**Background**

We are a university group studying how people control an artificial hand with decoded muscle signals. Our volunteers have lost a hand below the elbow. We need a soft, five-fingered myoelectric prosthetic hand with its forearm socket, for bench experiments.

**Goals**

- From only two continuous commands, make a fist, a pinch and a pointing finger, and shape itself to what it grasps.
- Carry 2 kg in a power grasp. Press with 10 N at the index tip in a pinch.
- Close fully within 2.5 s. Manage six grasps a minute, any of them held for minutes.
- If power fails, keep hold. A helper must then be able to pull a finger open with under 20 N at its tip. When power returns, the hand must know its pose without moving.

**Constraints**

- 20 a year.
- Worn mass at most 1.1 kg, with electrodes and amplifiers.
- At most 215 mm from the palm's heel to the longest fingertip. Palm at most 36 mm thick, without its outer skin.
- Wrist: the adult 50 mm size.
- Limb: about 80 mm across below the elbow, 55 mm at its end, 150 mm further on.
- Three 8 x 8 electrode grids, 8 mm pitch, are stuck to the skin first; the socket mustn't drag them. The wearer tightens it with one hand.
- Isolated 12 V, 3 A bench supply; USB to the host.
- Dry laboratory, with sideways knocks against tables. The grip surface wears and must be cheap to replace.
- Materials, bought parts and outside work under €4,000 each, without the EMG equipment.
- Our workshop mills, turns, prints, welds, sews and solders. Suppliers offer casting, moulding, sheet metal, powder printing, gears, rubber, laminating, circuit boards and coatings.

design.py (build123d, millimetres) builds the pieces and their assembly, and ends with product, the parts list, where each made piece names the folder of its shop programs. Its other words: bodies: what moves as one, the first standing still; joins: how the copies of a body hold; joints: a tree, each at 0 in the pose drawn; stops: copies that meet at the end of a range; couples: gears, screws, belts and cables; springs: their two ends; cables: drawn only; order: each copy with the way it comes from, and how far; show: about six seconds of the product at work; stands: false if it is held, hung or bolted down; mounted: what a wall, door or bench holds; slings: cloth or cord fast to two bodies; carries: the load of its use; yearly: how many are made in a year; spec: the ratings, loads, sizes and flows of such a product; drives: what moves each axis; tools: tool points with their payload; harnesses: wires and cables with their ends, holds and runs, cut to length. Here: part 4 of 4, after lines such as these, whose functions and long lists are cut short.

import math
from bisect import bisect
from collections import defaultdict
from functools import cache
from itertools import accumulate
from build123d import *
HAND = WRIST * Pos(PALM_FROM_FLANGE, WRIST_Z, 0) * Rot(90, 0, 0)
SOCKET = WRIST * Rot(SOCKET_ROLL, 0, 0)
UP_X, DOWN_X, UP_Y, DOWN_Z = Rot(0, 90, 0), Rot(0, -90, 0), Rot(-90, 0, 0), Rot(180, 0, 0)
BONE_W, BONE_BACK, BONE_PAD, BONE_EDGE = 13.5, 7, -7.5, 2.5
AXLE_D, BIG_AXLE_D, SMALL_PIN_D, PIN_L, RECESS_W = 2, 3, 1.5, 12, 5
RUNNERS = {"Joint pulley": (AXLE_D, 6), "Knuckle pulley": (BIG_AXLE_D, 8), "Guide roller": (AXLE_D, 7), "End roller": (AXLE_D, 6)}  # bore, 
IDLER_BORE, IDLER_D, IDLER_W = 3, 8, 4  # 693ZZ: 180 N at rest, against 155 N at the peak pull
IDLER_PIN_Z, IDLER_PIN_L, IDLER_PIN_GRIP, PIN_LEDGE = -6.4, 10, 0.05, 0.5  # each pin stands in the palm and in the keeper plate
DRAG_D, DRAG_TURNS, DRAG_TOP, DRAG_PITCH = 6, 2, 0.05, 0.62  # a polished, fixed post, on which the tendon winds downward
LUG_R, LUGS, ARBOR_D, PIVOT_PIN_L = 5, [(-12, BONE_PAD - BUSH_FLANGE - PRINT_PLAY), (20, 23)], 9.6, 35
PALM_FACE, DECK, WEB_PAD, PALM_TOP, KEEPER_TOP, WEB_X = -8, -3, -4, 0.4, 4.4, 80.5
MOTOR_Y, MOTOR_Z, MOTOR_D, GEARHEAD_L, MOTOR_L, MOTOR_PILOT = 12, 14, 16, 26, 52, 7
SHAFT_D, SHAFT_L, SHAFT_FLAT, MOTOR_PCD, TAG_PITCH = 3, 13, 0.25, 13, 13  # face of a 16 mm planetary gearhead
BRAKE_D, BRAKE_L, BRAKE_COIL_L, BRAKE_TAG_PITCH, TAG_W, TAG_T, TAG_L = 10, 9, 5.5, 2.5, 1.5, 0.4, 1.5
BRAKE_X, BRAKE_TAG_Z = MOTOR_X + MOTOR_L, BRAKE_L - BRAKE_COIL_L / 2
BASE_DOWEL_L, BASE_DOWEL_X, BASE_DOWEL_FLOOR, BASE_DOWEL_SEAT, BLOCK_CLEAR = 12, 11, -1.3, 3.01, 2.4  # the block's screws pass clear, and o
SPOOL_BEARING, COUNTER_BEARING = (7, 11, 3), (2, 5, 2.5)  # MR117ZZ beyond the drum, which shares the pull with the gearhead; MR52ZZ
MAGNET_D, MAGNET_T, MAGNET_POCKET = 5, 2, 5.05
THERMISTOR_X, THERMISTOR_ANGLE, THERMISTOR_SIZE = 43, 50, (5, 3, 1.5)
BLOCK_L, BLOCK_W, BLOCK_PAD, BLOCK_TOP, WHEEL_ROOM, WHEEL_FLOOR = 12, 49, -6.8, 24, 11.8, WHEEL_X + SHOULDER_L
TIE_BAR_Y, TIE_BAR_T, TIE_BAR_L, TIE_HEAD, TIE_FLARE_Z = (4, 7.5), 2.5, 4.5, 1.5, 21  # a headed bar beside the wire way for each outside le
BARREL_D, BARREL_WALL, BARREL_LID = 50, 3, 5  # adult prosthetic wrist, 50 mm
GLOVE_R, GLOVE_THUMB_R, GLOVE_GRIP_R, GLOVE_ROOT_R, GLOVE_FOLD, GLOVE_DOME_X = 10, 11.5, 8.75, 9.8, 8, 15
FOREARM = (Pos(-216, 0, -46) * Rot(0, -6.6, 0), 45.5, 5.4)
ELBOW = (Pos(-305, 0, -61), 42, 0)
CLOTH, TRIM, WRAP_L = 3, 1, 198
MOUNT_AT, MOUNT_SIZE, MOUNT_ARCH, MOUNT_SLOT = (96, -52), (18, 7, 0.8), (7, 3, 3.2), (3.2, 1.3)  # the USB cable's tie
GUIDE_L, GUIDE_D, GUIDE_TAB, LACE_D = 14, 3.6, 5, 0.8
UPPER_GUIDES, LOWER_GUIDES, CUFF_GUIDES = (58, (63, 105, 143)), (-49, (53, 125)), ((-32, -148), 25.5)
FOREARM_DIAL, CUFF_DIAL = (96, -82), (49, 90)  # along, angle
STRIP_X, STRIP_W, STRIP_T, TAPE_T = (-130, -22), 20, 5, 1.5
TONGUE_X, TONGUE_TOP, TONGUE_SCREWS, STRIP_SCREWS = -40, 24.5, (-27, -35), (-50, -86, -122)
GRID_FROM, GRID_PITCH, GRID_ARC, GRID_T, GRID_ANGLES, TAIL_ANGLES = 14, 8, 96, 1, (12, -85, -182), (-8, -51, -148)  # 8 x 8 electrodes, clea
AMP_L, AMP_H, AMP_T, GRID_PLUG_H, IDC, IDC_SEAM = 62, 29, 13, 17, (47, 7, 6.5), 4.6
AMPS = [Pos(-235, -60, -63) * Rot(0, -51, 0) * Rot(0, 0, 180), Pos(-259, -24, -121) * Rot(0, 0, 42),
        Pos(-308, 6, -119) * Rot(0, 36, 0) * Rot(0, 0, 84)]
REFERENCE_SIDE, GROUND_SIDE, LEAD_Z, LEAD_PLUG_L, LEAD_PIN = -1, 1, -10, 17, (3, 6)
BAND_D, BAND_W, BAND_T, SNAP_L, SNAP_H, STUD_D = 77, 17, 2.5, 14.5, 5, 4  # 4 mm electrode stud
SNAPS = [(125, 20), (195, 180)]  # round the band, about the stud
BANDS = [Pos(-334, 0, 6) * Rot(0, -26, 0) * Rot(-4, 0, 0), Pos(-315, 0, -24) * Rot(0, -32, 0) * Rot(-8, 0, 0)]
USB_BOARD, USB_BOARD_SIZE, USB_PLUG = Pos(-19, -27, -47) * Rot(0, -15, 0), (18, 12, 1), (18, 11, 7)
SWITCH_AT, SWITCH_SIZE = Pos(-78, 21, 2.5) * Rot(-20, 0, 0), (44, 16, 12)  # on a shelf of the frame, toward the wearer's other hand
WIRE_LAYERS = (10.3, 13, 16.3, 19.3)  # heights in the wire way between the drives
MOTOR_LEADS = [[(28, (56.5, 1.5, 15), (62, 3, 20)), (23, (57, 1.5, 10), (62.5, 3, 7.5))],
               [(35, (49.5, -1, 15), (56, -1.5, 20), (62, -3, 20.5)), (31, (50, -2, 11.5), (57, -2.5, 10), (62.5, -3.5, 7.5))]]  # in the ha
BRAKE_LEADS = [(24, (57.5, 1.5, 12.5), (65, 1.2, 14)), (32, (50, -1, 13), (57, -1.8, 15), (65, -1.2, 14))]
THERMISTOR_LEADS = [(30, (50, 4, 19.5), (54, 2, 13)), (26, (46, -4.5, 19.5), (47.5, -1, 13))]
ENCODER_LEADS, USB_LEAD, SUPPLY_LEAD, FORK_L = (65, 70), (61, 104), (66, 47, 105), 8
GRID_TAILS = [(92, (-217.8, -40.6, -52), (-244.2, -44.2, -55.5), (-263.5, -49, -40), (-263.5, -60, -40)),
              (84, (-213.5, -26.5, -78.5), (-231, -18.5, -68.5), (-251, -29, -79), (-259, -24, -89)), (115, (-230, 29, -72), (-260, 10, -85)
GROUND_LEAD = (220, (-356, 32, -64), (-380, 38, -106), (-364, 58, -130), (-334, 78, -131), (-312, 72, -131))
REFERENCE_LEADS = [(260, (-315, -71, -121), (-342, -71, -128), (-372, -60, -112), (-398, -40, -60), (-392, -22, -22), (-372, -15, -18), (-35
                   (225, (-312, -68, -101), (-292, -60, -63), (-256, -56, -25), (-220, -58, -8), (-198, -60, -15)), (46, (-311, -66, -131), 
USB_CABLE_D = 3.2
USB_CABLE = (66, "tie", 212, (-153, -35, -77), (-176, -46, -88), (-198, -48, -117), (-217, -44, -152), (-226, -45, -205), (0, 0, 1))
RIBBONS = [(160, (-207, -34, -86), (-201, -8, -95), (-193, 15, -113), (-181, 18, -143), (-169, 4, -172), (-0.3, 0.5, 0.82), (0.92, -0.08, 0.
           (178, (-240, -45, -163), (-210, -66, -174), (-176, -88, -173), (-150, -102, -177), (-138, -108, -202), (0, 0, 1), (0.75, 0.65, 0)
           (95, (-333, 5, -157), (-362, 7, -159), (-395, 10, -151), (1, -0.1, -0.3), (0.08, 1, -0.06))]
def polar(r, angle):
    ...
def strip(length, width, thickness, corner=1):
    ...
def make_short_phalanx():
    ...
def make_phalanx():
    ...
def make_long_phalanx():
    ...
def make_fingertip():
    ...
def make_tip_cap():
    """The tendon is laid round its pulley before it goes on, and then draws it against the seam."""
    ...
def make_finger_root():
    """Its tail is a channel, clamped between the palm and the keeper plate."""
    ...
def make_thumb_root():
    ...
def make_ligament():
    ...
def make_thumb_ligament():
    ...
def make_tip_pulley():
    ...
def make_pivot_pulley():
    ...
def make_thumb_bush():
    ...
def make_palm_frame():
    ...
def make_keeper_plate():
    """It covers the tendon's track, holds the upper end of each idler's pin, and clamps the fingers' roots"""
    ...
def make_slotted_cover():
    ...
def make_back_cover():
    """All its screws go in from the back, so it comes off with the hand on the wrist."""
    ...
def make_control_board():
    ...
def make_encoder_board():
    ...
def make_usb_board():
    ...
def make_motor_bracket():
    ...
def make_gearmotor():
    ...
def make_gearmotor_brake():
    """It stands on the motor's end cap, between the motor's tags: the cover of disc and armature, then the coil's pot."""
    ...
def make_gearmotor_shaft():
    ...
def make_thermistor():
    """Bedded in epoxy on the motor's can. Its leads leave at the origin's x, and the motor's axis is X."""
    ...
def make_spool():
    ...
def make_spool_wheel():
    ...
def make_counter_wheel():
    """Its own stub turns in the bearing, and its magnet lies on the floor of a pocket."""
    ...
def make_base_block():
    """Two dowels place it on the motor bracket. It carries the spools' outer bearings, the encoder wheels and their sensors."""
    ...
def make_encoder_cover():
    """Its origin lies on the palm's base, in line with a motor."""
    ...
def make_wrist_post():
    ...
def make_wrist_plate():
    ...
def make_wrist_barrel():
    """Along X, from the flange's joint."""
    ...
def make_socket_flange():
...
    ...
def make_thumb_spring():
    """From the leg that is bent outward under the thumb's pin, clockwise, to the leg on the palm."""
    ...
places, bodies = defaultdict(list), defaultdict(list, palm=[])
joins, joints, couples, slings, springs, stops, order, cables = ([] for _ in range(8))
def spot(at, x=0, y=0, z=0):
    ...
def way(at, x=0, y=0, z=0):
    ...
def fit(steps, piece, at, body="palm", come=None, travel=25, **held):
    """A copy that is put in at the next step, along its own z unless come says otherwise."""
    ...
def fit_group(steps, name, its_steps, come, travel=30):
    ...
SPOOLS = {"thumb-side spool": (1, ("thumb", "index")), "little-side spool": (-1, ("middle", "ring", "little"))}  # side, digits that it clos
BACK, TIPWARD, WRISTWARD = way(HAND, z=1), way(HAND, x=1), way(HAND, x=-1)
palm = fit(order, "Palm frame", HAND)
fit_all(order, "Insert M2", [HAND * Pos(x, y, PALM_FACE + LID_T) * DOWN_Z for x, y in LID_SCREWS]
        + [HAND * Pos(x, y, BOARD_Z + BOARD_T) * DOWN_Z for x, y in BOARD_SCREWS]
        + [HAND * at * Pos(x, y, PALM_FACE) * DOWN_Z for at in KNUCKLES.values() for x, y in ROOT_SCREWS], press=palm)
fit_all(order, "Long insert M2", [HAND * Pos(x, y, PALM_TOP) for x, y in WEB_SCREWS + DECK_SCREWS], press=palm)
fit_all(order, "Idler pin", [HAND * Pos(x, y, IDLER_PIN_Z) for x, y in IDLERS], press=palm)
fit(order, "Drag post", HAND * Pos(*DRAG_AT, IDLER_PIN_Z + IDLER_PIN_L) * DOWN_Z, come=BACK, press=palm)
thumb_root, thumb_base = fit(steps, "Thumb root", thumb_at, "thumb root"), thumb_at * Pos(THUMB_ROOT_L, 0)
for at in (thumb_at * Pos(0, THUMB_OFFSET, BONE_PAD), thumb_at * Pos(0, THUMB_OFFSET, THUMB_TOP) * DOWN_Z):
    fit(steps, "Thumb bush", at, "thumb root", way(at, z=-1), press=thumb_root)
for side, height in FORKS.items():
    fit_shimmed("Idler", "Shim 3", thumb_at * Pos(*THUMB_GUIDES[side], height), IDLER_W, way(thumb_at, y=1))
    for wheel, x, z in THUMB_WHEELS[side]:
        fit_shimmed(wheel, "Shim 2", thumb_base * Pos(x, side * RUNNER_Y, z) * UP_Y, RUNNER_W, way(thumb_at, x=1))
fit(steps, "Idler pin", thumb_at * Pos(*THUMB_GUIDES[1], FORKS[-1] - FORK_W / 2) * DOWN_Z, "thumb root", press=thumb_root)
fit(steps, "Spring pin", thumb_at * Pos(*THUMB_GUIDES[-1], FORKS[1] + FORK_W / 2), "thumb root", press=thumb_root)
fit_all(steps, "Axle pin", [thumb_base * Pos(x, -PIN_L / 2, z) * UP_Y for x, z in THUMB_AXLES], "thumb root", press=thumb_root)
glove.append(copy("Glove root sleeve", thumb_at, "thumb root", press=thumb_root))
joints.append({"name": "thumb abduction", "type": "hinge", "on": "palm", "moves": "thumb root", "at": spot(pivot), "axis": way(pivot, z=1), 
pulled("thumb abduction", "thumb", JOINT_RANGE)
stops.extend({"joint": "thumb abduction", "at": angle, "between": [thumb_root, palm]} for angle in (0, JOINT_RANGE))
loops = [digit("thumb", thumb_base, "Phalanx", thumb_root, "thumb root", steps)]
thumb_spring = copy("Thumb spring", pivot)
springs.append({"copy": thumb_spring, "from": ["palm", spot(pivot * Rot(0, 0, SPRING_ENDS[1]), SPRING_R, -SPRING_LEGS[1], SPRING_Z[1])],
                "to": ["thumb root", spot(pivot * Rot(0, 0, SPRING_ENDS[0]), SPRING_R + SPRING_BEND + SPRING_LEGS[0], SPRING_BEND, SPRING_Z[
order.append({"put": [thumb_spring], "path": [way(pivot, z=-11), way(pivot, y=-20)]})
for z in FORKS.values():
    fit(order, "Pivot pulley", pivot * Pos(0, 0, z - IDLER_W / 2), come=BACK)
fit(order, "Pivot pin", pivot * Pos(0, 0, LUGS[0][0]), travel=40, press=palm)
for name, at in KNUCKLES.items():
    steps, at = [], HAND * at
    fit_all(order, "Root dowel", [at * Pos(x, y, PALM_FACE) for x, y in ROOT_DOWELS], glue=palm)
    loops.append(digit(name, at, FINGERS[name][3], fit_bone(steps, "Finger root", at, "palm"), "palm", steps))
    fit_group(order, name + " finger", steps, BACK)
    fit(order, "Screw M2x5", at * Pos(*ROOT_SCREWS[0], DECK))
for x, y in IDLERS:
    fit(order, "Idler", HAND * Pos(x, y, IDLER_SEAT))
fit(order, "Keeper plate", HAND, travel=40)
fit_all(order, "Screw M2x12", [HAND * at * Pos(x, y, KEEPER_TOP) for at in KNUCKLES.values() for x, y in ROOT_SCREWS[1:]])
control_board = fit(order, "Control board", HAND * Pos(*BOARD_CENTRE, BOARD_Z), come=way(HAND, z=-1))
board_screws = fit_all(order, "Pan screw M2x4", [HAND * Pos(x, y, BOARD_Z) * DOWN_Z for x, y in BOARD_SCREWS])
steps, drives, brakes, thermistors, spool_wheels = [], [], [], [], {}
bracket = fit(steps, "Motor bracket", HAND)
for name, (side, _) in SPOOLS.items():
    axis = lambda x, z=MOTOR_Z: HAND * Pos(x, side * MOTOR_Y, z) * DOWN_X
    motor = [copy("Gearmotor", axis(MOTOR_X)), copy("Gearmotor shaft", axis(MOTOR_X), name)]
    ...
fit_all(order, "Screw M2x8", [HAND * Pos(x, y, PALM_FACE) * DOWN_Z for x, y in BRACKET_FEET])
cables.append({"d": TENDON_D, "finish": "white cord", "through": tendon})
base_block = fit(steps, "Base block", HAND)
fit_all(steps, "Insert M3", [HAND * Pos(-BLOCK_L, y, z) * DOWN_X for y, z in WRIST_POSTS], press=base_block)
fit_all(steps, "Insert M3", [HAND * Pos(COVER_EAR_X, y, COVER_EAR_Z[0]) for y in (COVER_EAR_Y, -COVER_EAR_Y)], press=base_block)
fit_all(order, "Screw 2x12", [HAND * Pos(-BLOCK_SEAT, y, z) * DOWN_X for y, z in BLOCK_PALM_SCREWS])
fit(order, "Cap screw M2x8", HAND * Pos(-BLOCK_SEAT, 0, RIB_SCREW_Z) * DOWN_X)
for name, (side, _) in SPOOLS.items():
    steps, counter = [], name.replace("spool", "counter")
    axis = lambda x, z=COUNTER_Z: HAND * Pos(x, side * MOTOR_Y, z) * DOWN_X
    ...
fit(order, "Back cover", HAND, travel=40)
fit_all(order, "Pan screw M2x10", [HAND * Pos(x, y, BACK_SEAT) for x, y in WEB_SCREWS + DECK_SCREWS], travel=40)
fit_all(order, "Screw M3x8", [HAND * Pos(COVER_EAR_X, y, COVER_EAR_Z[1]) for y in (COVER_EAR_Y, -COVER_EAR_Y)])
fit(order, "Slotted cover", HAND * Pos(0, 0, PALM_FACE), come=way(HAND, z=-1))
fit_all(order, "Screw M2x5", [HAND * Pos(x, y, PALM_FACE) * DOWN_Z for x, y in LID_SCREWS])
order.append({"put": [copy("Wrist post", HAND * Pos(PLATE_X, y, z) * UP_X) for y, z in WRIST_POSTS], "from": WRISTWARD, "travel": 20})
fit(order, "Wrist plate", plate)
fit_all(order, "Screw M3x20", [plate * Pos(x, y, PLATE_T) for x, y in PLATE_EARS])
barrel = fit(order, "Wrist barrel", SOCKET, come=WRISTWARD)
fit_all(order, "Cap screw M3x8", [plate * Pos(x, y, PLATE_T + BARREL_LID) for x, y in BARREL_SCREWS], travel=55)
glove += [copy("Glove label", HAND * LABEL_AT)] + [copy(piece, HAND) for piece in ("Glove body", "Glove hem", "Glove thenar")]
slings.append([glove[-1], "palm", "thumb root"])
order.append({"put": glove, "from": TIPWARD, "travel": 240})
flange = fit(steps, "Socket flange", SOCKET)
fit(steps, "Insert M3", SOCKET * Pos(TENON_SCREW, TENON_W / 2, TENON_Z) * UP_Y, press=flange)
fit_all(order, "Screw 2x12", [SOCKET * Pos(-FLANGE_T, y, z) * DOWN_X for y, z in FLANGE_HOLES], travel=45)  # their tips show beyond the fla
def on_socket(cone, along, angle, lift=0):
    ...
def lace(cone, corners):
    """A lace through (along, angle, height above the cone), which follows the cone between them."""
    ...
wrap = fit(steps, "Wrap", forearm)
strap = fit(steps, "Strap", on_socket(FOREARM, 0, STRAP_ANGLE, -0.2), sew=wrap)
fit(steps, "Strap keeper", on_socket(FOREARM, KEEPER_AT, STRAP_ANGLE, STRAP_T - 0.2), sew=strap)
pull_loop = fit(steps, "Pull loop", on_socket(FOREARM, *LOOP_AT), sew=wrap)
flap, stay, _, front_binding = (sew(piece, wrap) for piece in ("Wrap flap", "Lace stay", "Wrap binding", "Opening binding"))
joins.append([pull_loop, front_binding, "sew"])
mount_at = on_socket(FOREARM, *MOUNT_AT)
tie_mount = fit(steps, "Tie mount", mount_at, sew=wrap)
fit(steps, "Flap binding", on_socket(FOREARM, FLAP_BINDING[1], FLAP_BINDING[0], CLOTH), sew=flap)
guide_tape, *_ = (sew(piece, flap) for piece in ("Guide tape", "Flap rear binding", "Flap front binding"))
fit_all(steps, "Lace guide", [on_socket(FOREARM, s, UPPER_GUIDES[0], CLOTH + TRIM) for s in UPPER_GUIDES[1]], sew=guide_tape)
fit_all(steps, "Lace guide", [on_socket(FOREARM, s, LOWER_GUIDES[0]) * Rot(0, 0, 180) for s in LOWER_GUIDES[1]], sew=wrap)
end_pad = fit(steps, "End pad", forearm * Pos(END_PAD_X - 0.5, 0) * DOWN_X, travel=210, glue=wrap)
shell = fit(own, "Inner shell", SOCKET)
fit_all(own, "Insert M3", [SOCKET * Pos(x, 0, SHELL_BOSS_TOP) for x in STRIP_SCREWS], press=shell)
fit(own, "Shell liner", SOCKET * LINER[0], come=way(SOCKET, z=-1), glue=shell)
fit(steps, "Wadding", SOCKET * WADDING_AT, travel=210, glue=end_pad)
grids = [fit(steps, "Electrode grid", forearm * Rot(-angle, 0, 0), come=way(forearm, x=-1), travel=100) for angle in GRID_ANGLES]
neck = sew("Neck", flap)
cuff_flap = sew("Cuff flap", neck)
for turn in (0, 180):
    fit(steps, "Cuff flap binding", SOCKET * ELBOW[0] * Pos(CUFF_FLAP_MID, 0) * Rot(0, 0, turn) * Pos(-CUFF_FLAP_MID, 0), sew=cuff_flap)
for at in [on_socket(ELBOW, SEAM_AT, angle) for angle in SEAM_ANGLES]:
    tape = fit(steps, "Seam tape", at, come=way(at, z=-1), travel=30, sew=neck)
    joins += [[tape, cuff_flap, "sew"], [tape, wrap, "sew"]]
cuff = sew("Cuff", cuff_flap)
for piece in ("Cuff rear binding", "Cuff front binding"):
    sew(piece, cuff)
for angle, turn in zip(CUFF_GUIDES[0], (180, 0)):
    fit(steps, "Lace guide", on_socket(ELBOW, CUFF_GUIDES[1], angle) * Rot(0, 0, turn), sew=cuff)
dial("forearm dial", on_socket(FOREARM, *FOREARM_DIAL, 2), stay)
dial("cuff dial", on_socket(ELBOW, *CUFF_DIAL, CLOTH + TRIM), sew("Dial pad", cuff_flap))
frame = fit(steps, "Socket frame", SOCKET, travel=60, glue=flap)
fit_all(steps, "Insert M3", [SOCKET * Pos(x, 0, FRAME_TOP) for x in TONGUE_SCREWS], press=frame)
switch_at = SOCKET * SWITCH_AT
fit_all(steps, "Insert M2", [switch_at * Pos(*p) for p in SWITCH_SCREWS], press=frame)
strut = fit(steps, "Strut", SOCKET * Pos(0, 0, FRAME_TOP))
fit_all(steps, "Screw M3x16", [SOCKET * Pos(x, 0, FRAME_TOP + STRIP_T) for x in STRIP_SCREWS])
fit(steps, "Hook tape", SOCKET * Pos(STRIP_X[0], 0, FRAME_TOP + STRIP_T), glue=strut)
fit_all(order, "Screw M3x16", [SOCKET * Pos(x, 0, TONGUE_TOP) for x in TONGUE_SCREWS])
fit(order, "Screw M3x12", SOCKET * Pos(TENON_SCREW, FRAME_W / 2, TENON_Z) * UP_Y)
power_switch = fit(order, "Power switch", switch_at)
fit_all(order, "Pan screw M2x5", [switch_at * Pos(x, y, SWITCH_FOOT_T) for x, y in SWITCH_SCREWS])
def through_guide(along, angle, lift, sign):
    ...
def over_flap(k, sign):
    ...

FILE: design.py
def under(k, sign):
    along = LOWER_GUIDES[1][k]
    return [(along - sign * 12, -36, 1), *through_guide(along, LOWER_GUIDES[0], 0, sign), (along + sign * 12, -36, 1)]


def port(at, lift, sign):
    return [(at[0] + sign * 10, at[1], lift + 2.6), (at[0] + sign * 15, at[1], lift + 2.6)]


cables.append({"d": LACE_D, "finish": "light grey cord", "through": lace(FOREARM, [
    *port(FOREARM_DIAL, 2, -1), (77, -60, 3), *over_flap(0, -1), *under(0, 1), *over_flap(1, 1), *under(1, 1), *over_flap(2, -1),
    (113, -60, 3), *port(FOREARM_DIAL, 2, 1)[::-1]])})
cables.append({"d": LACE_D, "finish": "black cord", "through": lace(ELBOW, [
    *port(CUFF_DIAL, 4, -1), (28, 70, 5), (21, 38, 4), (16, -18, 1.8), *through_guide(CUFF_GUIDES[1], CUFF_GUIDES[0][0], 0, 1), (35, -18, 1.8),
    (44, 30, 4), (58, 58, 5), (68, 80, 5), *port(CUFF_DIAL, 4, 1)[::-1]])})

# ---------------------------------------------------------------- what hangs on the leads
usb_at = SOCKET * USB_BOARD
usb_board = fit(order, "USB board", usb_at, come=way(usb_at, y=-1))
usb_plug_at = usb_at * Pos(-USB_BOARD_SIZE[0] / 2 - 1, 0, USB_BOARD_SIZE[2] + 1.3)
usb_plug = fit(order, "USB plug", usb_plug_at, come=way(usb_at, y=-1))
amplifiers, grid_plugs, ribbon_plugs, lead_plugs = [], [], [], []
# All three amplifiers take the one reference; the third also takes the body's ground, which their ribbons share.
for at, sides in zip([SOCKET * at for at in AMPS], ([REFERENCE_SIDE], [REFERENCE_SIDE], [REFERENCE_SIDE, GROUND_SIDE])):
    steps = []
    amplifiers.append(fit(steps, "Amplifier", at))
    grid_plugs.append(fit(steps, "Grid plug", at * Pos(0, 0, AMP_TOP), press=amplifiers[-1]))
    ribbon_plugs.append(fit(steps, "Ribbon plug", at * Pos(0, -AMP_T / 2, IDC_Z), come=way(at, y=-1), press=amplifiers[-1]))
    for lead_at in [at * Pos(side * AMP_L / 2, 0, LEAD_Z) * Rot(0, 90 * side, 0) for side in sides]:
        lead_plugs.append((fit(steps, "Lead plug", lead_at, press=amplifiers[-1]), lead_at))
    fit_group(order, amplifiers[-1].lower(), steps, way(at, z=-1), 60)
bands, snaps = [], []
for at, (angle, turn) in zip([SOCKET * at for at in BANDS], SNAPS):
    steps, at = [], at * Rot(0, 0, angle)
    snap_at = at * Pos(BAND_D / 2, 0) * UP_X * Rot(0, 0, turn)
    bands.append(fit(steps, "Arm band", at))
    snaps.append((fit(steps, "Band snap", snap_at, press=bands[-1]), snap_at))
    fit_group(order, bands[-1].lower(), steps, way(at * Rot(0, 0, -angle), x=-1), 90)

# ---------------------------------------------------------------- wiring
harnesses = []


def led(at, *items):
    """Lengths, holds and points of a run; the points are given in a frame."""
    return [spot(at, *item) if isinstance(item, tuple) else item for item in items]


def end(by, at, point, out, **more):
    """A harness's end at a point of a frame; row and exit are given in that frame too."""
    return {"by": by, "at": spot(at, *point), "out": way(at, *out), **{k: way(at, *v) if isinstance(v, tuple) else v for k, v in more.items()}}


def harness(name, a, b, via, **more):
    harnesses.append({"name": name, "ends": {"a": a, "b": b}, "runs": [{"via": ["a", *via, "b"], **more.pop("run", {})}], **more})


def wires(size, *nets):
    return [[net, f"a.{k}", f"b.{k}", f"{size} {colour}", amps] for k, (net, colour, amps) in enumerate(nets, 1)]


def tie(side):
    """A cable tie holds a lead to a bar of the base block, so that no pull from outside reaches its plug."""
    return {"tie": base_block, "at": spot(HAND, -BLOCK_L - TIE_BAR_L / 2 - 0.5, side * (TIE_BAR_Y[0] - 1.5), BLOCK_TOP - TIE_BAR_T / 2), "along": WRISTWARD,
            "after": encoder_screws[0]}


for k, (side, _) in enumerate(SPOOLS.values()):
    m, z = "AB"[k], WIRE_LAYERS[k]
    tags = {tag: end("solder", HAND, (BRAKE_X + 1, side * (MOTOR_Y - TAG_W / 2), MOTOR_Z + up * TAG_PITCH / 2), (0.3, -side, 0), on=drives[k]["by"][0],
                     after=encoder_screws[0]) for tag, up in (("upper", 1), ("lower", -1))}
    coil = end("solder", brakes[k][1], (BRAKE_D / 2 + 1, 0, BRAKE_TAG_Z), (1, 0, -1), on=brakes[k][0], row=(0, 1, 0), pitch=BRAKE_TAG_PITCH, after=encoder_screws[0])
    sensor = end("lead", thermistors[k][1], (0, 0, (MOTOR_D + THERMISTOR_SIZE[2]) / 2), (1, 0, 0), on=thermistors[k][0], row=(0, 1, 0), pitch=1, after=encoder_screws[0])
    harnesses.append({"name": f"Motor {m}", "after": board_screws[0],
                      "ends": {"a": {"board": control_board, "ref": f"J{2 + k}", "keyed": f"label J{2 + k}"}, **tags, "t": sensor, "brake": coil},
                      "runs": [*(led(HAND, "a", *run, tag) for tag, run in zip(tags, MOTOR_LEADS[k])),
                               led(HAND, "a", *THERMISTOR_LEADS[k], "t"), led(HAND, "a", *BRAKE_LEADS[k], "brake")],
                      "wires": [[f"M{m}1", "a.1", "upper.1", "AWG26 silicone red", 0.55], [f"M{m}2", "a.2", "lower.1", "AWG26 silicone black", 0.55],
                                [f"T_{m}", "a.3", "t.1", "AWG30 silicone white", 0], ["GND", "a.4", "t.2", "AWG30 silicone blue", 0],
                                ["+12V", "a.5", "brake.1", "AWG28 silicone orange", 0.09], [f"BRAKE_{m}", "a.6", "brake.2", "AWG28 silicone brown", 0.09]]})
    harness(f"Encoders {m}", {"board": control_board, "ref": f"J{4 + k}", "keyed": f"label J{4 + k}"},
            {"board": f"Encoder board-{k + 1}", "ref": "J1", "keyed": "label " + m, "after": encoder_screws[0]},
            led(HAND, ENCODER_LEADS[k], (15 + 6 * k, 0, z), (5, 0, z), (-10, 0, z), (-19, side * 2, z), (-22, side * 7, 15)), after=board_screws[0],
            wires=wires("AWG30 silicone", ("+3V3", "red", 0.03), ("GND", "black", 0.03), (f"CS_{m}>CS", "white", 0), ("SCK", "yellow", 0),
                        ("MOSI", "green", 0), ("MISO", "blue", 0)))
z = WIRE_LAYERS[2]
harness("USB lead", {"board": control_board, "ref": "J6"}, {"board": usb_board, "ref": "J2", "after": usb_board},
        [*led(HAND, USB_LEAD[0], (26, 0, z), (8, 0, z), (0, 0.5, 18), (-7, 2, 21.5), "tie", USB_LEAD[1], (-21, 6, 24), (-22, 13, 25), (-24, 20, 26), (-34, 21, 25)),
         *led(SOCKET, (12, -35, -14), (2, -33, -31))], after=board_screws[0], holds={"tie": tie(1)},
        wires=wires("AWG28 silicone", ("VBUS", "white", 0.01), ("DM", "white", 0), ("DP", "white", 0), ("GND", "white", 0.01), ("GND", "white", 0.01)))
z = WIRE_LAYERS[3]
taped = {"by": "tape", "on": barrel, "at": spot(SOCKET, 26, *polar(BARREL_D / 2 + 1.4, -55)), "along": WRISTWARD, "after": barrel}
harness("Supply lead", {"board": control_board, "ref": "J1"},
        end("JST XH 2", switch_at, (SWITCH_SIZE[0] / 2, 0, SWITCH_SIZE[2] / 2), (1, 0, 0), on=power_switch, row=(0, 1, 0), after=power_switch),
        [*led(HAND, SUPPLY_LEAD[0], (31, 0, z), (8, 0, z), (0, -0.5, 20.5), (-7, -2, 22.5), "tie",
              SUPPLY_LEAD[1], (-21, -6, 24), (-22, -13, 27), (-26, -19, 28), (-34, -20, 26)),
         *led(SOCKET, "tape", SUPPLY_LEAD[2], (8, 19, -28), (-5, 21, -31))], after=board_screws[0], holds={"tie": tie(-1), "tape": taped},
        wires=wires("AWG24 silicone", ("VIN", "red", 1.4), ("GND", "black", 1.4)))
harness("USB cable", end("micro USB", usb_plug_at, (-USB_PLUG[0] - 8, 0, 0), (-1, 0, 0), on=usb_board, drawn=usb_plug),
        end("open", SOCKET, *USB_CABLE[-2:]), led(SOCKET, *USB_CABLE[:-2]),
        holds={"tie": {"tie": tie_mount, "at": spot(mount_at, z=MOUNT_ARCH[2] + USB_CABLE_D / 2 + 0.1), "along": way(mount_at, x=-1)}},
        cables=[{"kind": "white USB cable", "d": USB_CABLE_D, "from": "a", "to": "b", "amps": 0.1}])

for k, at in enumerate(SOCKET * at for at in AMPS):
    harness(f"Grid tail {k + 1}", end("lead", on_socket(FOREARM, GRID_FROM, TAIL_ANGLES[k], -CLOTH), (0, 0, -GRID_T / 2), (-1, 0, 0), on=grids[k], row=(0, 1, 0)),
            end("FFC 64", at, (0, 0, AMP_TOP + GRID_PLUG_H), (0, 0, 1), on=amplifiers[k], drawn=grid_plugs[k], row=(1, 0, 0)),
            led(SOCKET, *GRID_TAILS[k]), run={"dressed": k < 2}, cables=[{"kind": "white FFC 64-way 0.3 pitch", "from": "a", "to": "b"}])
    plug = end("IDC 34", at, (0, -(AMP_T + IDC[1]) / 2, IDC_Z - IDC[2] / 2), (0, 0, -1), on=amplifiers[k], drawn=ribbon_plugs[k], row=(1, 0, 0))
    harness(f"Amplifier ribbon {k + 1}", plug, end("open", SOCKET, *RIBBONS[k][-3:-1], row=RIBBONS[k][-1]), led(SOCKET, *RIBBONS[k][:-3]),
            cables=[{"kind": "grey ribbon 34-way", "from": "a", "to": "b", "amps": 0.1}])
on_snaps = [end("mould", at, (SNAP_L, 0, SNAP_H / 2), (1, 0, 0), on=name) for name, at in snaps]
on_plugs = [end("mould", at, (0, 0, LEAD_PLUG_L), (0, 0, 1), on=name) for name, at in lead_plugs]
harness("Ground lead", on_snaps[0], on_plugs[3], led(SOCKET, *GROUND_LEAD), wires=wires("AWG26 silicone", ("SKIN_GROUND", "grey", 0)))
harnesses.append({"name": "Reference lead", "ends": {"band": on_snaps[1], **dict(zip("abc", on_plugs))},
                  "holds": {"fork": {"at": spot(lead_plugs[1][1], z=LEAD_PLUG_L + FORK_L), "along": on_plugs[1]["out"]}},
                  "runs": [["b", FORK_L, "fork"], *(led(SOCKET, "fork", *run, to) for run, to in zip(REFERENCE_LEADS, ("band", "a", "c")))],
                  "wires": [["REF", "band.1", "b.1", "AWG22 silicone white", 0], *(["REF", "b.1", to, "AWG24 silicone black", 0] for to in ("a.1", "c.1"))]})


def copies(piece, shape):
    return [at * shape for at in places[piece]]


if __name__ == "__main__":
    assembly = Compound(children=[
        *copies("Palm frame", make_palm_frame()),  # Palm frame
        *copies("Keeper plate", make_keeper_plate()),  # Keeper plate
        *copies("Slotted cover", make_slotted_cover()),  # Slotted cover
        *copies("Back cover", make_back_cover()),  # Back cover
        *copies("Base block", make_base_block()),  # Base block
        *copies("Encoder cover", make_encoder_cover()),  # Encoder cover
        *copies("Finger root", make_finger_root()),  # Finger root
        *copies("Short phalanx", make_short_phalanx()),  # Short phalanx
        *copies("Phalanx", make_phalanx()),  # Phalanx
        *copies("Long phalanx", make_long_phalanx()),  # Long phalanx
        *copies("Fingertip", make_fingertip()),  # Fingertip
        *copies("Tip cap", make_tip_cap()),  # Tip cap
        *copies("Thumb root", make_thumb_root()),  # Thumb root
        *copies("Thumb bush", make_thumb_bush()),  # Thumb bush
        *copies("Ligament", make_ligament()),  # Ligament
        *copies("Thumb ligament", make_thumb_ligament()),  # Thumb ligament
        *copies("Tip pulley", make_tip_pulley()),  # Tip pulley
        *copies("Pivot pulley", make_pivot_pulley()),  # Pivot pulley
        *copies("Motor bracket", make_motor_bracket()),  # Motor bracket
        *copies("Spool", make_spool()),  # Spool
        *copies("Spool wheel", make_spool_wheel()),  # Spool wheel
        *copies("Counter wheel", make_counter_wheel()),  # Counter wheel
        *copies("Control board", make_control_board()),  # Control board
        *copies("Encoder board", make_encoder_board()),  # Encoder board
        *copies("USB board", make_usb_board()),  # USB board
        *copies("Wrist post", make_wrist_post()),  # Wrist post
        *copies("Wrist plate", make_wrist_plate()),  # Wrist plate
        *copies("Wrist barrel", make_wrist_barrel()),  # Wrist barrel
        *copies("Socket flange", make_socket_flange()),  # Socket flange
        *copies("Socket frame", make_socket_frame()),  # Socket frame
        *copies("Inner shell", make_inner_shell()),  # Inner shell
        *copies("Shell liner", make_shell_liner()),  # Shell liner
        *copies("Strut", make_strut()),  # Strut
        *copies("End pad", make_end_pad()),  # End pad
        *copies("Wrap", make_wrap()),  # Wrap
        *copies("Wrap flap", make_wrap_flap()),  # Wrap flap
        *copies("Cuff", make_cuff()),  # Cuff
        *copies("Cuff flap", make_cuff_flap()),  # Cuff flap
        *copies("Neck", make_neck()),  # Neck
        *copies("Wrap binding", make_wrap_binding()),  # Wrap binding
        *copies("Opening binding", make_opening_binding()),  # Opening binding
        *copies("Flap binding", make_flap_binding()),  # Flap binding
        *copies("Flap rear binding", make_flap_rear_binding()),  # Flap rear binding
        *copies("Flap front binding", make_flap_front_binding()),  # Flap front binding
        *copies("Guide tape", make_guide_tape()),  # Guide tape
        *copies("Cuff flap binding", make_cuff_flap_binding()),  # Cuff flap binding
        *copies("Cuff rear binding", make_cuff_rear_binding()),  # Cuff rear binding
        *copies("Cuff front binding", make_cuff_front_binding()),  # Cuff front binding
        *copies("Lace stay", make_lace_stay()),  # Lace stay
        *copies("Dial pad", make_dial_pad()),  # Dial pad
        *copies("Strap", make_strap()),  # Strap
        *copies("Strap keeper", make_strap_keeper()),  # Strap keeper
        *copies("Seam tape", make_seam_tape()),  # Seam tape
        *copies("Pull loop", make_pull_loop()),  # Pull loop
        *copies("Gearmotor", make_gearmotor()),  # Gearmotor
        *copies("Gearmotor shaft", make_gearmotor_shaft()),  # Gearmotor shaft
        *copies("Gearmotor brake", make_gearmotor_brake()),  # Gearmotor brake
        *copies("Thermistor", make_thermistor()),  # Thermistor
        *copies("Joint pulley", bearing(*RUNNERS["Joint pulley"])),  # Joint pulley
        *copies("Knuckle pulley", bearing(*RUNNERS["Knuckle pulley"])),  # Knuckle pulley
        *copies("Guide roller", bearing(*RUNNERS["Guide roller"])),  # Guide roller
        *copies("End roller", bearing(*RUNNERS["End roller"])),  # End roller
        *copies("Idler", bearing(IDLER_BORE, IDLER_D, IDLER_W)),  # Idler
        *copies("Shim 2", shim(AXLE_D)),  # Shim 2
        *copies("Shim 3", shim(IDLER_BORE)),  # Shim 3
        *copies("Spool bearing outer ring", outer_ring(*SPOOL_BEARING)),  # Spool bearing outer ring
        *copies("Spool bearing inner ring", inner_ring(*SPOOL_BEARING)),  # Spool bearing inner ring
        *copies("Bearing outer ring", outer_ring(*COUNTER_BEARING)),  # Bearing outer ring
        *copies("Bearing inner ring", inner_ring(*COUNTER_BEARING)),  # Bearing inner ring
        *copies("Magnet", dowel(MAGNET_D, MAGNET_T)),  # Magnet
        *copies("Thumb spring", make_thumb_spring()),  # Thumb spring
        *copies("Axle pin", knurled_pin(AXLE_D, PIN_L)),  # Axle pin
        *copies("Small pin", knurled_pin(SMALL_PIN_D, PIN_L)),  # Small pin
        *copies("Knuckle pin", knurled_pin(BIG_AXLE_D, PIN_L)),  # Knuckle pin
        *copies("Spring pin", dowel(IDLER_BORE, IDLER_PIN_L)),  # Spring pin
        *copies("Base dowel", dowel(IDLER_BORE, BASE_DOWEL_L)),  # Base dowel
        *copies("Pivot pin", knurled_pin(BIG_AXLE_D, PIVOT_PIN_L)),  # Pivot pin
        *copies("Drag post", knurled_pin(DRAG_D, IDLER_PIN_L)),  # Drag post
        *copies("Idler pin", dowel(IDLER_BORE, IDLER_PIN_L)),  # Idler pin
        *copies("Root dowel", dowel(AXLE_D, DECK - PALM_FACE)),  # Root dowel
        *copies("Pan screw M2x4", pan_screw(4)),  # Pan screw M2x4
        *copies("Pan screw M2x5", pan_screw(5)),  # Pan screw M2x5
        *copies("Pan screw M2x10", pan_screw(10)),  # Pan screw M2x10
        *copies("Screw 2x8", tapping_screw(8)),  # Screw 2x8
        *copies("Screw 2x12", tapping_screw(12)),  # Screw 2x12
        *copies("Screw M2x5", countersunk_screw(2, 5)),  # Screw M2x5
        *copies("Screw M2x6", countersunk_screw(2, 6)),  # Screw M2x6
        *copies("Screw M2x8", countersunk_screw(2, 8)),  # Screw M2x8
        *copies("Screw M2x12", countersunk_screw(2, 12)),  # Screw M2x12
        *copies("Screw M3x8", countersunk_screw(3, 8)),  # Screw M3x8
        *copies("Screw M3x12", countersunk_screw(3, 12)),  # Screw M3x12
        *copies("Screw M3x16", countersunk_screw(3, 16)),  # Screw M3x16
        *copies("Screw M3x20", countersunk_screw(3, 20)),  # Screw M3x20
        *copies("Cap screw M2x8", cap_screw(2, 8, 3.8)),  # Cap screw M2x8
        *copies("Cap screw M3x8", cap_screw(3, 8, 5.5)),  # Cap screw M3x8
        *copies("Set screw", socket_screw(3, 3, [(1.5, 0)], 0, 1.5)),  # Set screw
        *copies("Insert M2", insert(2, 3)),  # Insert M2
        *copies("Long insert M2", insert(2, 4)),  # Long insert M2
        *copies("Insert M3", insert(3, 5)),  # Insert M3
        *copies("Glove body", make_glove_body()),  # Glove body
        *copies("Glove hem", make_glove_hem()),  # Glove hem
        *copies("Glove label", make_glove_label()),  # Glove label
        *copies("Glove thenar", make_glove_thenar()),  # Glove thenar
        *copies("Glove index web", glove_web(0)),  # Glove index web
        *copies("Glove middle web", glove_web(1)),  # Glove middle web
        *copies("Glove ring web", glove_web(2)),  # Glove ring web
        *copies("Glove little web", glove_web(3)),  # Glove little web
        *copies("Glove fold", tube(-GLOVE_FOLD, GLOVE_FOLD, GLOVE_GRIP_R, GLOVE_R)),  # Glove fold
        *copies("Glove short sleeve", glove_sleeve("Short phalanx", GLOVE_R)),  # Glove short sleeve
        *copies("Glove sleeve", glove_sleeve("Phalanx", GLOVE_R)),  # Glove sleeve
        *copies("Glove long sleeve", glove_sleeve("Long phalanx", GLOVE_R)),  # Glove long sleeve
        *copies("Glove tip", glove_tip(GLOVE_R)),  # Glove tip
        *copies("Glove root sleeve", glove_thumb(0)),  # Glove root sleeve
        *copies("Glove thumb base fold", glove_thumb(1)),  # Glove thumb base fold
        *copies("Glove thumb sleeve", glove_thumb(2)),  # Glove thumb sleeve
        *copies("Glove thumb tip fold", glove_thumb(3)),  # Glove thumb tip fold
        *copies("Glove thumb tip", glove_tip(GLOVE_THUMB_R)),  # Glove thumb tip
        *copies("Dial base", make_dial_base()),  # Dial base
        *copies("Dial knob", make_dial_knob()),  # Dial knob
        *copies("Lace guide", make_lace_guide()),  # Lace guide
        *copies("Tie mount", make_tie_mount()),  # Tie mount
        *copies("Wadding", make_wadding()),  # Wadding
        *copies("Hook tape", strip(TONGUE_X - STRIP_X[0] - 1, STRIP_W, TAPE_T)),  # Hook tape
        *copies("Electrode grid", make_electrode_grid()),  # Electrode grid
        *copies("Amplifier", make_amplifier()),  # Amplifier
        *copies("Grid plug", make_grid_plug()),  # Grid plug
        *copies("Ribbon plug", make_ribbon_plug()),  # Ribbon plug
        *copies("Arm band", make_arm_band()),  # Arm band
        *copies("USB plug", make_usb_plug()),  # USB plug
        *copies("Power switch", make_power_switch()),  # Power switch
        *copies("Band snap", make_band_snap()),  # Band snap
        *copies("Lead plug", make_lead_plug()),  # Lead plug
    ])


def made(folder, material, finish):
    return {"folder": folder, "material": material, "finish": finish}


def bought(name, material, finish, grams=None, **more):
    return {"bought": name, "material": material, "finish": finish, **({"grams": grams} if grams else {}), **more}


PA12, ALUMINIUM, STAINLESS, BRASS, BRONZE, ACETAL = "PA12", "aluminium 6061-T6", "stainless steel 304", "brass C360", "phosphor bronze", "acetal (POM)"
BLACK, GREY_CLOTH, BLACK_CLOTH = "#1f1f21 plastic", "#3a393d fabric", "#1d1d1f fabric"
GEARMOTOR = ("brushed DC motor 16 mm 12 V 5 W, 9 ohm, with 83:1 planetary gearhead on ball bearings, 0.3 N m at the output, "
             "and spring-applied holding brake, 0.003 N m at the rotor, coil 144 ohm")
DIAL = "lace winch dial with ratchet"
KNIT, DIPPED = (bought("knitted work glove with dipped grip, right hand", "fabric", colour + " fabric") for colour in ("#d8e81c", "#262626"))
MOTOR_THREADS = [{"male": False, "d": 2, "pitch": 0.4, "from": [*polar(MOTOR_PCD / 2, a), 0], "to": [*polar(MOTOR_PCD / 2, a), -3.5]} for a in range(45, 360, 90)]
PINCH, POINT = 450, 985  # degrees of the thumb-side and of the little-side spool

product = {
    "name": "Soft myoelectric prosthetic hand",
    "yearly": 20,
    "pieces": {
        "Palm frame": made("palm_frame", PA12, BLACK),
        "Keeper plate": made("keeper_plate", PA12, BLACK),
        "Slotted cover": made("slotted_cover", PA12, BLACK),
        "Back cover": made("back_cover", PA12, BLACK),
        "Base block": made("base_block", PA12, BLACK),
        "Encoder cover": made("encoder_cover", PA12, BLACK),
        "Finger root": made("finger_root", PA12, BLACK),
        "Short phalanx": made("short_phalanx", PA12, BLACK),
        "Phalanx": made("phalanx", PA12, BLACK),
        "Long phalanx": made("long_phalanx", PA12, BLACK),
        "Fingertip": made("fingertip", PA12, BLACK),
        "Tip cap": made("tip_cap", PA12, BLACK),
        "Thumb root": made("thumb_root", ALUMINIUM, "aluminium"),
        "Thumb bush": made("thumb_bush", BRONZE, "bronze"),
        "Ligament": made("ligament", "rubber NR", "black rubber"),
        "Thumb ligament": made("thumb_ligament", "rubber NR", "black rubber"),
        "Tip pulley": made("tip_pulley", BRONZE, "bronze"),
        "Pivot pulley": made("pivot_pulley", ACETAL, "white plastic"),
        "Motor bracket": made("motor_bracket", ALUMINIUM, "aluminium"),
        "Spool": made("spool", ALUMINIUM, "aluminium"),
        "Spool wheel": made("spool_wheel", BRASS, "brass"),
        "Counter wheel": made("counter_wheel", BRASS, "brass"),
        "Control board": made("control_board", "FR4", "green"),
        "Encoder board": made("encoder_board", "FR4", "green"),
        "USB board": made("usb_board", "FR4", "green"),
        "Wrist post": made("wrist_post", ALUMINIUM, "black anodised aluminium"),
        "Wrist plate": made("wrist_plate", STAINLESS, "stainless steel"),
        "Wrist barrel": made("wrist_barrel", PA12, BLACK),
        "Socket flange": made("socket_flange", PA12, BLACK),
        "Socket frame": made("socket_frame", PA12, "#ece6d6 plastic"),
        "Inner shell": made("inner_shell", PA12, BLACK),
        "Shell liner": made("shell_liner", "foam", "#38322f foam"),
        "Strut": made("strut", ALUMINIUM, "#6a6a6c anodised aluminium"),
        "End pad": made("end_pad", "foam", "#38322f foam"),
        "Wrap": made("wrap", "fabric", GREY_CLOTH),
        "Wrap flap": made("wrap_flap", "fabric", GREY_CLOTH),
        "Cuff": made("cuff", "fabric", GREY_CLOTH),
        "Cuff flap": made("cuff_flap", "fabric", GREY_CLOTH),
        "Neck": made("neck", "fabric", GREY_CLOTH),
        "Wrap binding": made("wrap_binding", "fabric", BLACK_CLOTH),
        "Opening binding": made("opening_binding", "fabric", BLACK_CLOTH),
        "Flap binding": made("flap_binding", "fabric", BLACK_CLOTH),
        "Flap rear binding": made("flap_rear_binding", "fabric", BLACK_CLOTH),
        "Flap front binding": made("flap_front_binding", "fabric", BLACK_CLOTH),
        "Guide tape": made("guide_tape", "fabric", BLACK_CLOTH),
        "Cuff flap binding": made("cuff_flap_binding", "fabric", BLACK_CLOTH),
        "Cuff rear binding": made("cuff_rear_binding", "fabric", BLACK_CLOTH),
        "Cuff front binding": made("cuff_front_binding", "fabric", BLACK_CLOTH),
        "Lace stay": made("lace_stay", "fabric", BLACK_CLOTH),
        "Dial pad": made("dial_pad", "fabric", BLACK_CLOTH),
        "Strap": made("strap", "fabric", BLACK_CLOTH),
        "Strap keeper": made("strap_keeper", "fabric", BLACK_CLOTH),
        "Seam tape": made("seam_tape", "fabric", BLACK_CLOTH),
        "Pull loop": made("pull_loop", "fabric", "#cfc8bc fabric"),
        "Gearmotor": bought(GEARMOTOR, "steel", "steel", 53, threads=MOTOR_THREADS),
        "Gearmotor shaft": bought(GEARMOTOR, "steel", "steel", 1.1),
        "Gearmotor brake": bought(GEARMOTOR, "steel", "steel", 5),
        "Thermistor": bought("NTC thermistor 10 k, surface probe with leads", "plastic", BLACK),
        "Joint pulley": bought("ball bearing 692ZZ 2x6x3", "steel", "steel"),
        "Knuckle pulley": bought("ball bearing MR83ZZ 3x8x3", "steel", "steel"),
        "Guide roller": bought("ball bearing MR72ZZ 2x7x3", "steel", "steel"),
        "End roller": bought("ball bearing 692ZZ 2x6x3", "steel", "steel"),
        "Idler": bought("ball bearing 693ZZ 3x8x4", "steel", "steel"),
        "Shim 2": bought("shim ring 2x3.5x0.1", "steel", "steel"),
        "Shim 3": bought("shim ring 3x4.5x0.1", "steel", "steel"),
        "Spool bearing outer ring": bought("ball bearing MR117ZZ 7x11x3", "steel", "steel"),
        "Spool bearing inner ring": bought("ball bearing MR117ZZ 7x11x3", "steel", "steel"),
        "Bearing outer ring": bought("ball bearing MR52ZZ 2x5x2.5", "steel", "steel"),
        "Bearing inner ring": bought("ball bearing MR52ZZ 2x5x2.5", "steel", "steel"),
        "Magnet": {"bought": "MAGNET 5x2"},  # magnetised across its diameter
        "Thumb spring": bought("torsion spring 1.2 x 13.4, 6.7 coils, wound up 30 degrees as fitted", "stainless spring steel 301", "steel", flexible=True),
        "Axle pin": bought("hardened pin with a knurled end 2x12", "hardened shaft steel", "steel"),
        "Small pin": bought("hardened pin with a knurled end 1.5x12", "hardened shaft steel", "steel"),
        "Knuckle pin": bought("hardened pin with a knurled end 3x12", "hardened shaft steel", "steel"),
        "Spring pin": bought("hardened dowel pin ISO 8734 3x10", "hardened shaft steel", "steel"),
        "Base dowel": bought("hardened dowel pin ISO 8734 3x12", "hardened shaft steel", "steel"),
        "Pivot pin": bought("hardened pin with a knurled end 3x35", "hardened shaft steel", "steel"),
        "Drag post": bought("hardened and polished pin with a knurled end 6x10", "hardened shaft steel", "steel"),
        "Idler pin": bought("hardened dowel pin ISO 8734 3x10", "hardened shaft steel", "steel"),
        "Root dowel": {"bought": "ISO2338 2x5"},
        "Pan screw M2x4": {"bought": "ISO7045 M2x4"},
        "Pan screw M2x5": {"bought": "ISO7045 M2x5"},
        "Pan screw M2x10": {"bought": "ISO7045 M2x10"},
        "Screw 2x8": {"bought": "TAPPING 2x8"},
        "Screw 2x12": {"bought": "TAPPING 2x12"},
        "Screw M2x5": {"bought": "ISO10642 M2x5"},
        "Screw M2x6": {"bought": "ISO10642 M2x6"},
        "Screw M2x8": {"bought": "ISO10642 M2x8"},
        "Screw M2x12": {"bought": "ISO10642 M2x12"},
        "Screw M3x8": {"bought": "ISO10642 M3x8"},
        "Screw M3x12": {"bought": "ISO10642 M3x12"},
        "Screw M3x16": {"bought": "ISO10642 M3x16", "finish": "blackened steel"},
        "Screw M3x20": {"bought": "ISO10642 M3x20"},
        "Cap screw M2x8": {"bought": "ISO4762 M2x8"},
        "Cap screw M3x8": {"bought": "ISO4762 M3x8"},
        "Set screw": {"bought": "ISO4026 M3x3"},
        "Insert M2": {"bought": "INSERT M2x3"},
        "Long insert M2": {"bought": "INSERT M2x4"},
        "Insert M3": {"bought": "INSERT M3x5"},
        "Glove body": KNIT,
        "Glove hem": KNIT,
        "Glove label": {**KNIT, "finish": "white fabric"},
        "Glove thenar": KNIT,
        "Glove index web": KNIT,
        "Glove middle web": KNIT,
        "Glove ring web": KNIT,
        "Glove little web": KNIT,
        "Glove fold": DIPPED,
        "Glove short sleeve": DIPPED,
        "Glove sleeve": DIPPED,
        "Glove long sleeve": DIPPED,
        "Glove tip": DIPPED,
        "Glove root sleeve": DIPPED,
        "Glove thumb base fold": DIPPED,
        "Glove thumb sleeve": DIPPED,
        "Glove thumb tip fold": DIPPED,
        "Glove thumb tip": DIPPED,
        "Dial base": bought(DIAL, "plastic", BLACK, 3),
        "Dial knob": bought(DIAL, "plastic", BLACK, 5),
        "Lace guide": bought("webbing lace guide 14 mm", "fabric", BLACK_CLOTH),
        "Tie mount": bought("sew-on saddle mount for a 2.5 mm cable tie", "plastic", BLACK),
        "Wadding": bought("ball of polyester wadding", "foam", "white fabric"),
        "Hook tape": bought("self-adhesive hook tape 20 mm", "fabric", BLACK_CLOTH),
        "Electrode grid": bought("EMG electrode grid 8 x 8, 8 mm pitch, on adhesive foam", "foam", "white plastic"),
        "Amplifier": bought("64-channel EMG preamplifier 5 V", "plastic", "#f0ece2 plastic", 28),
        "Grid plug": bought("taped plug of the electrode grid", "plastic", "#1672d0 plastic", 10),
        "Ribbon plug": bought("IDC plug 34-way", "plastic", BLACK, 4),
        "Arm band": bought("reference electrode strap, hook and loop", "fabric", BLACK_CLOTH),
        "USB plug": bought("micro USB plug, moulded on its cable", "plastic", "white plastic"),
        "Power switch": bought("rocker switch box 12 V 3 A with 5.5 x 2.1 inlet and JST XH outlet", "plastic", BLACK, 10),
        "Band snap": bought("electrode snap, moulded on its lead", "plastic", "white plastic"),
        "Lead plug": bought("touch-proof plug 1.5 mm, moulded on its lead", "plastic", BLACK),
    },
    "bodies": bodies,
    "joins": joins,
    "joints": joints,
    "couples": couples,

    "stops": stops,
    "slings": slings,
    "springs": springs,
    "drives": drives,
    "tools": [{"on": "Long phalanx-2", "at": spot(places["Long phalanx"][1], z=BONE_PAD), "payload_kg": 2}],
    "carries": [{"on": [palm], "newtons": 20}],
    # 12 V, 3 A: isolated bench supply, socket and switch on the socket's frame (the stop: it cuts both drives, and the brakes apply), Supply lead, J1, 2 A fuse.
    #   Each gearmotor has a DRV8870 bridge, limited to 1 A and sensed, and its lead Motor A or B. There are no fans.
    #   That lead also feeds its brake's coil, 0.09 A, from a MOSFET with a freewheel diode. The coil is on only for a move: when a spool has stood
    #   for 0.3 s, the controller lets the brake apply and then turns the bridge off. It restores the current before it lifts the brake again.
    #   The same lead brings the thermistor to the controller, which allows 1 A for 3 s, then the rated 0.55 A, and from 60 C on the can
    #   lowers the current of further moves and warns the host. A held grip keeps its force, up to the 69 N of tendon at which its brake slips.
    # 3.3 V, 0.1 A: the control board's converter feeds the controller and, by Encoders A and B, two angle sensors on SPI for each spool.
    # USB: the host's commands come by USB cable, USB board and USB lead; its 5 V is only sensed. A TVS array at the socket clamps all three lines.
    # 5 V, 0.1 A each: the bench recorder feeds and reads the amplifiers by their ribbons; grid tails and band leads are their inputs.
    "cables": cables,
    "harnesses": harnesses,
    "order": order,
    "show": [{"move": {"thumb-side spool": PINCH}, "seconds": 1},
             {"move": {"thumb-side spool": 0, "little-side spool": POINT}, "seconds": 1.8},
             {"move": {"thumb-side spool": PINCH}, "seconds": 1.4},
             {"move": {"thumb-side spool": 0, "little-side spool": 0}, "seconds": 1.8}],
    "stands": False,
    "mounted": [wrap, *bands],
    "spec": {"grams": 950, "volts": 12},  # an estimate: hand 430, socket 320, amplifiers, grids and bands 200
}
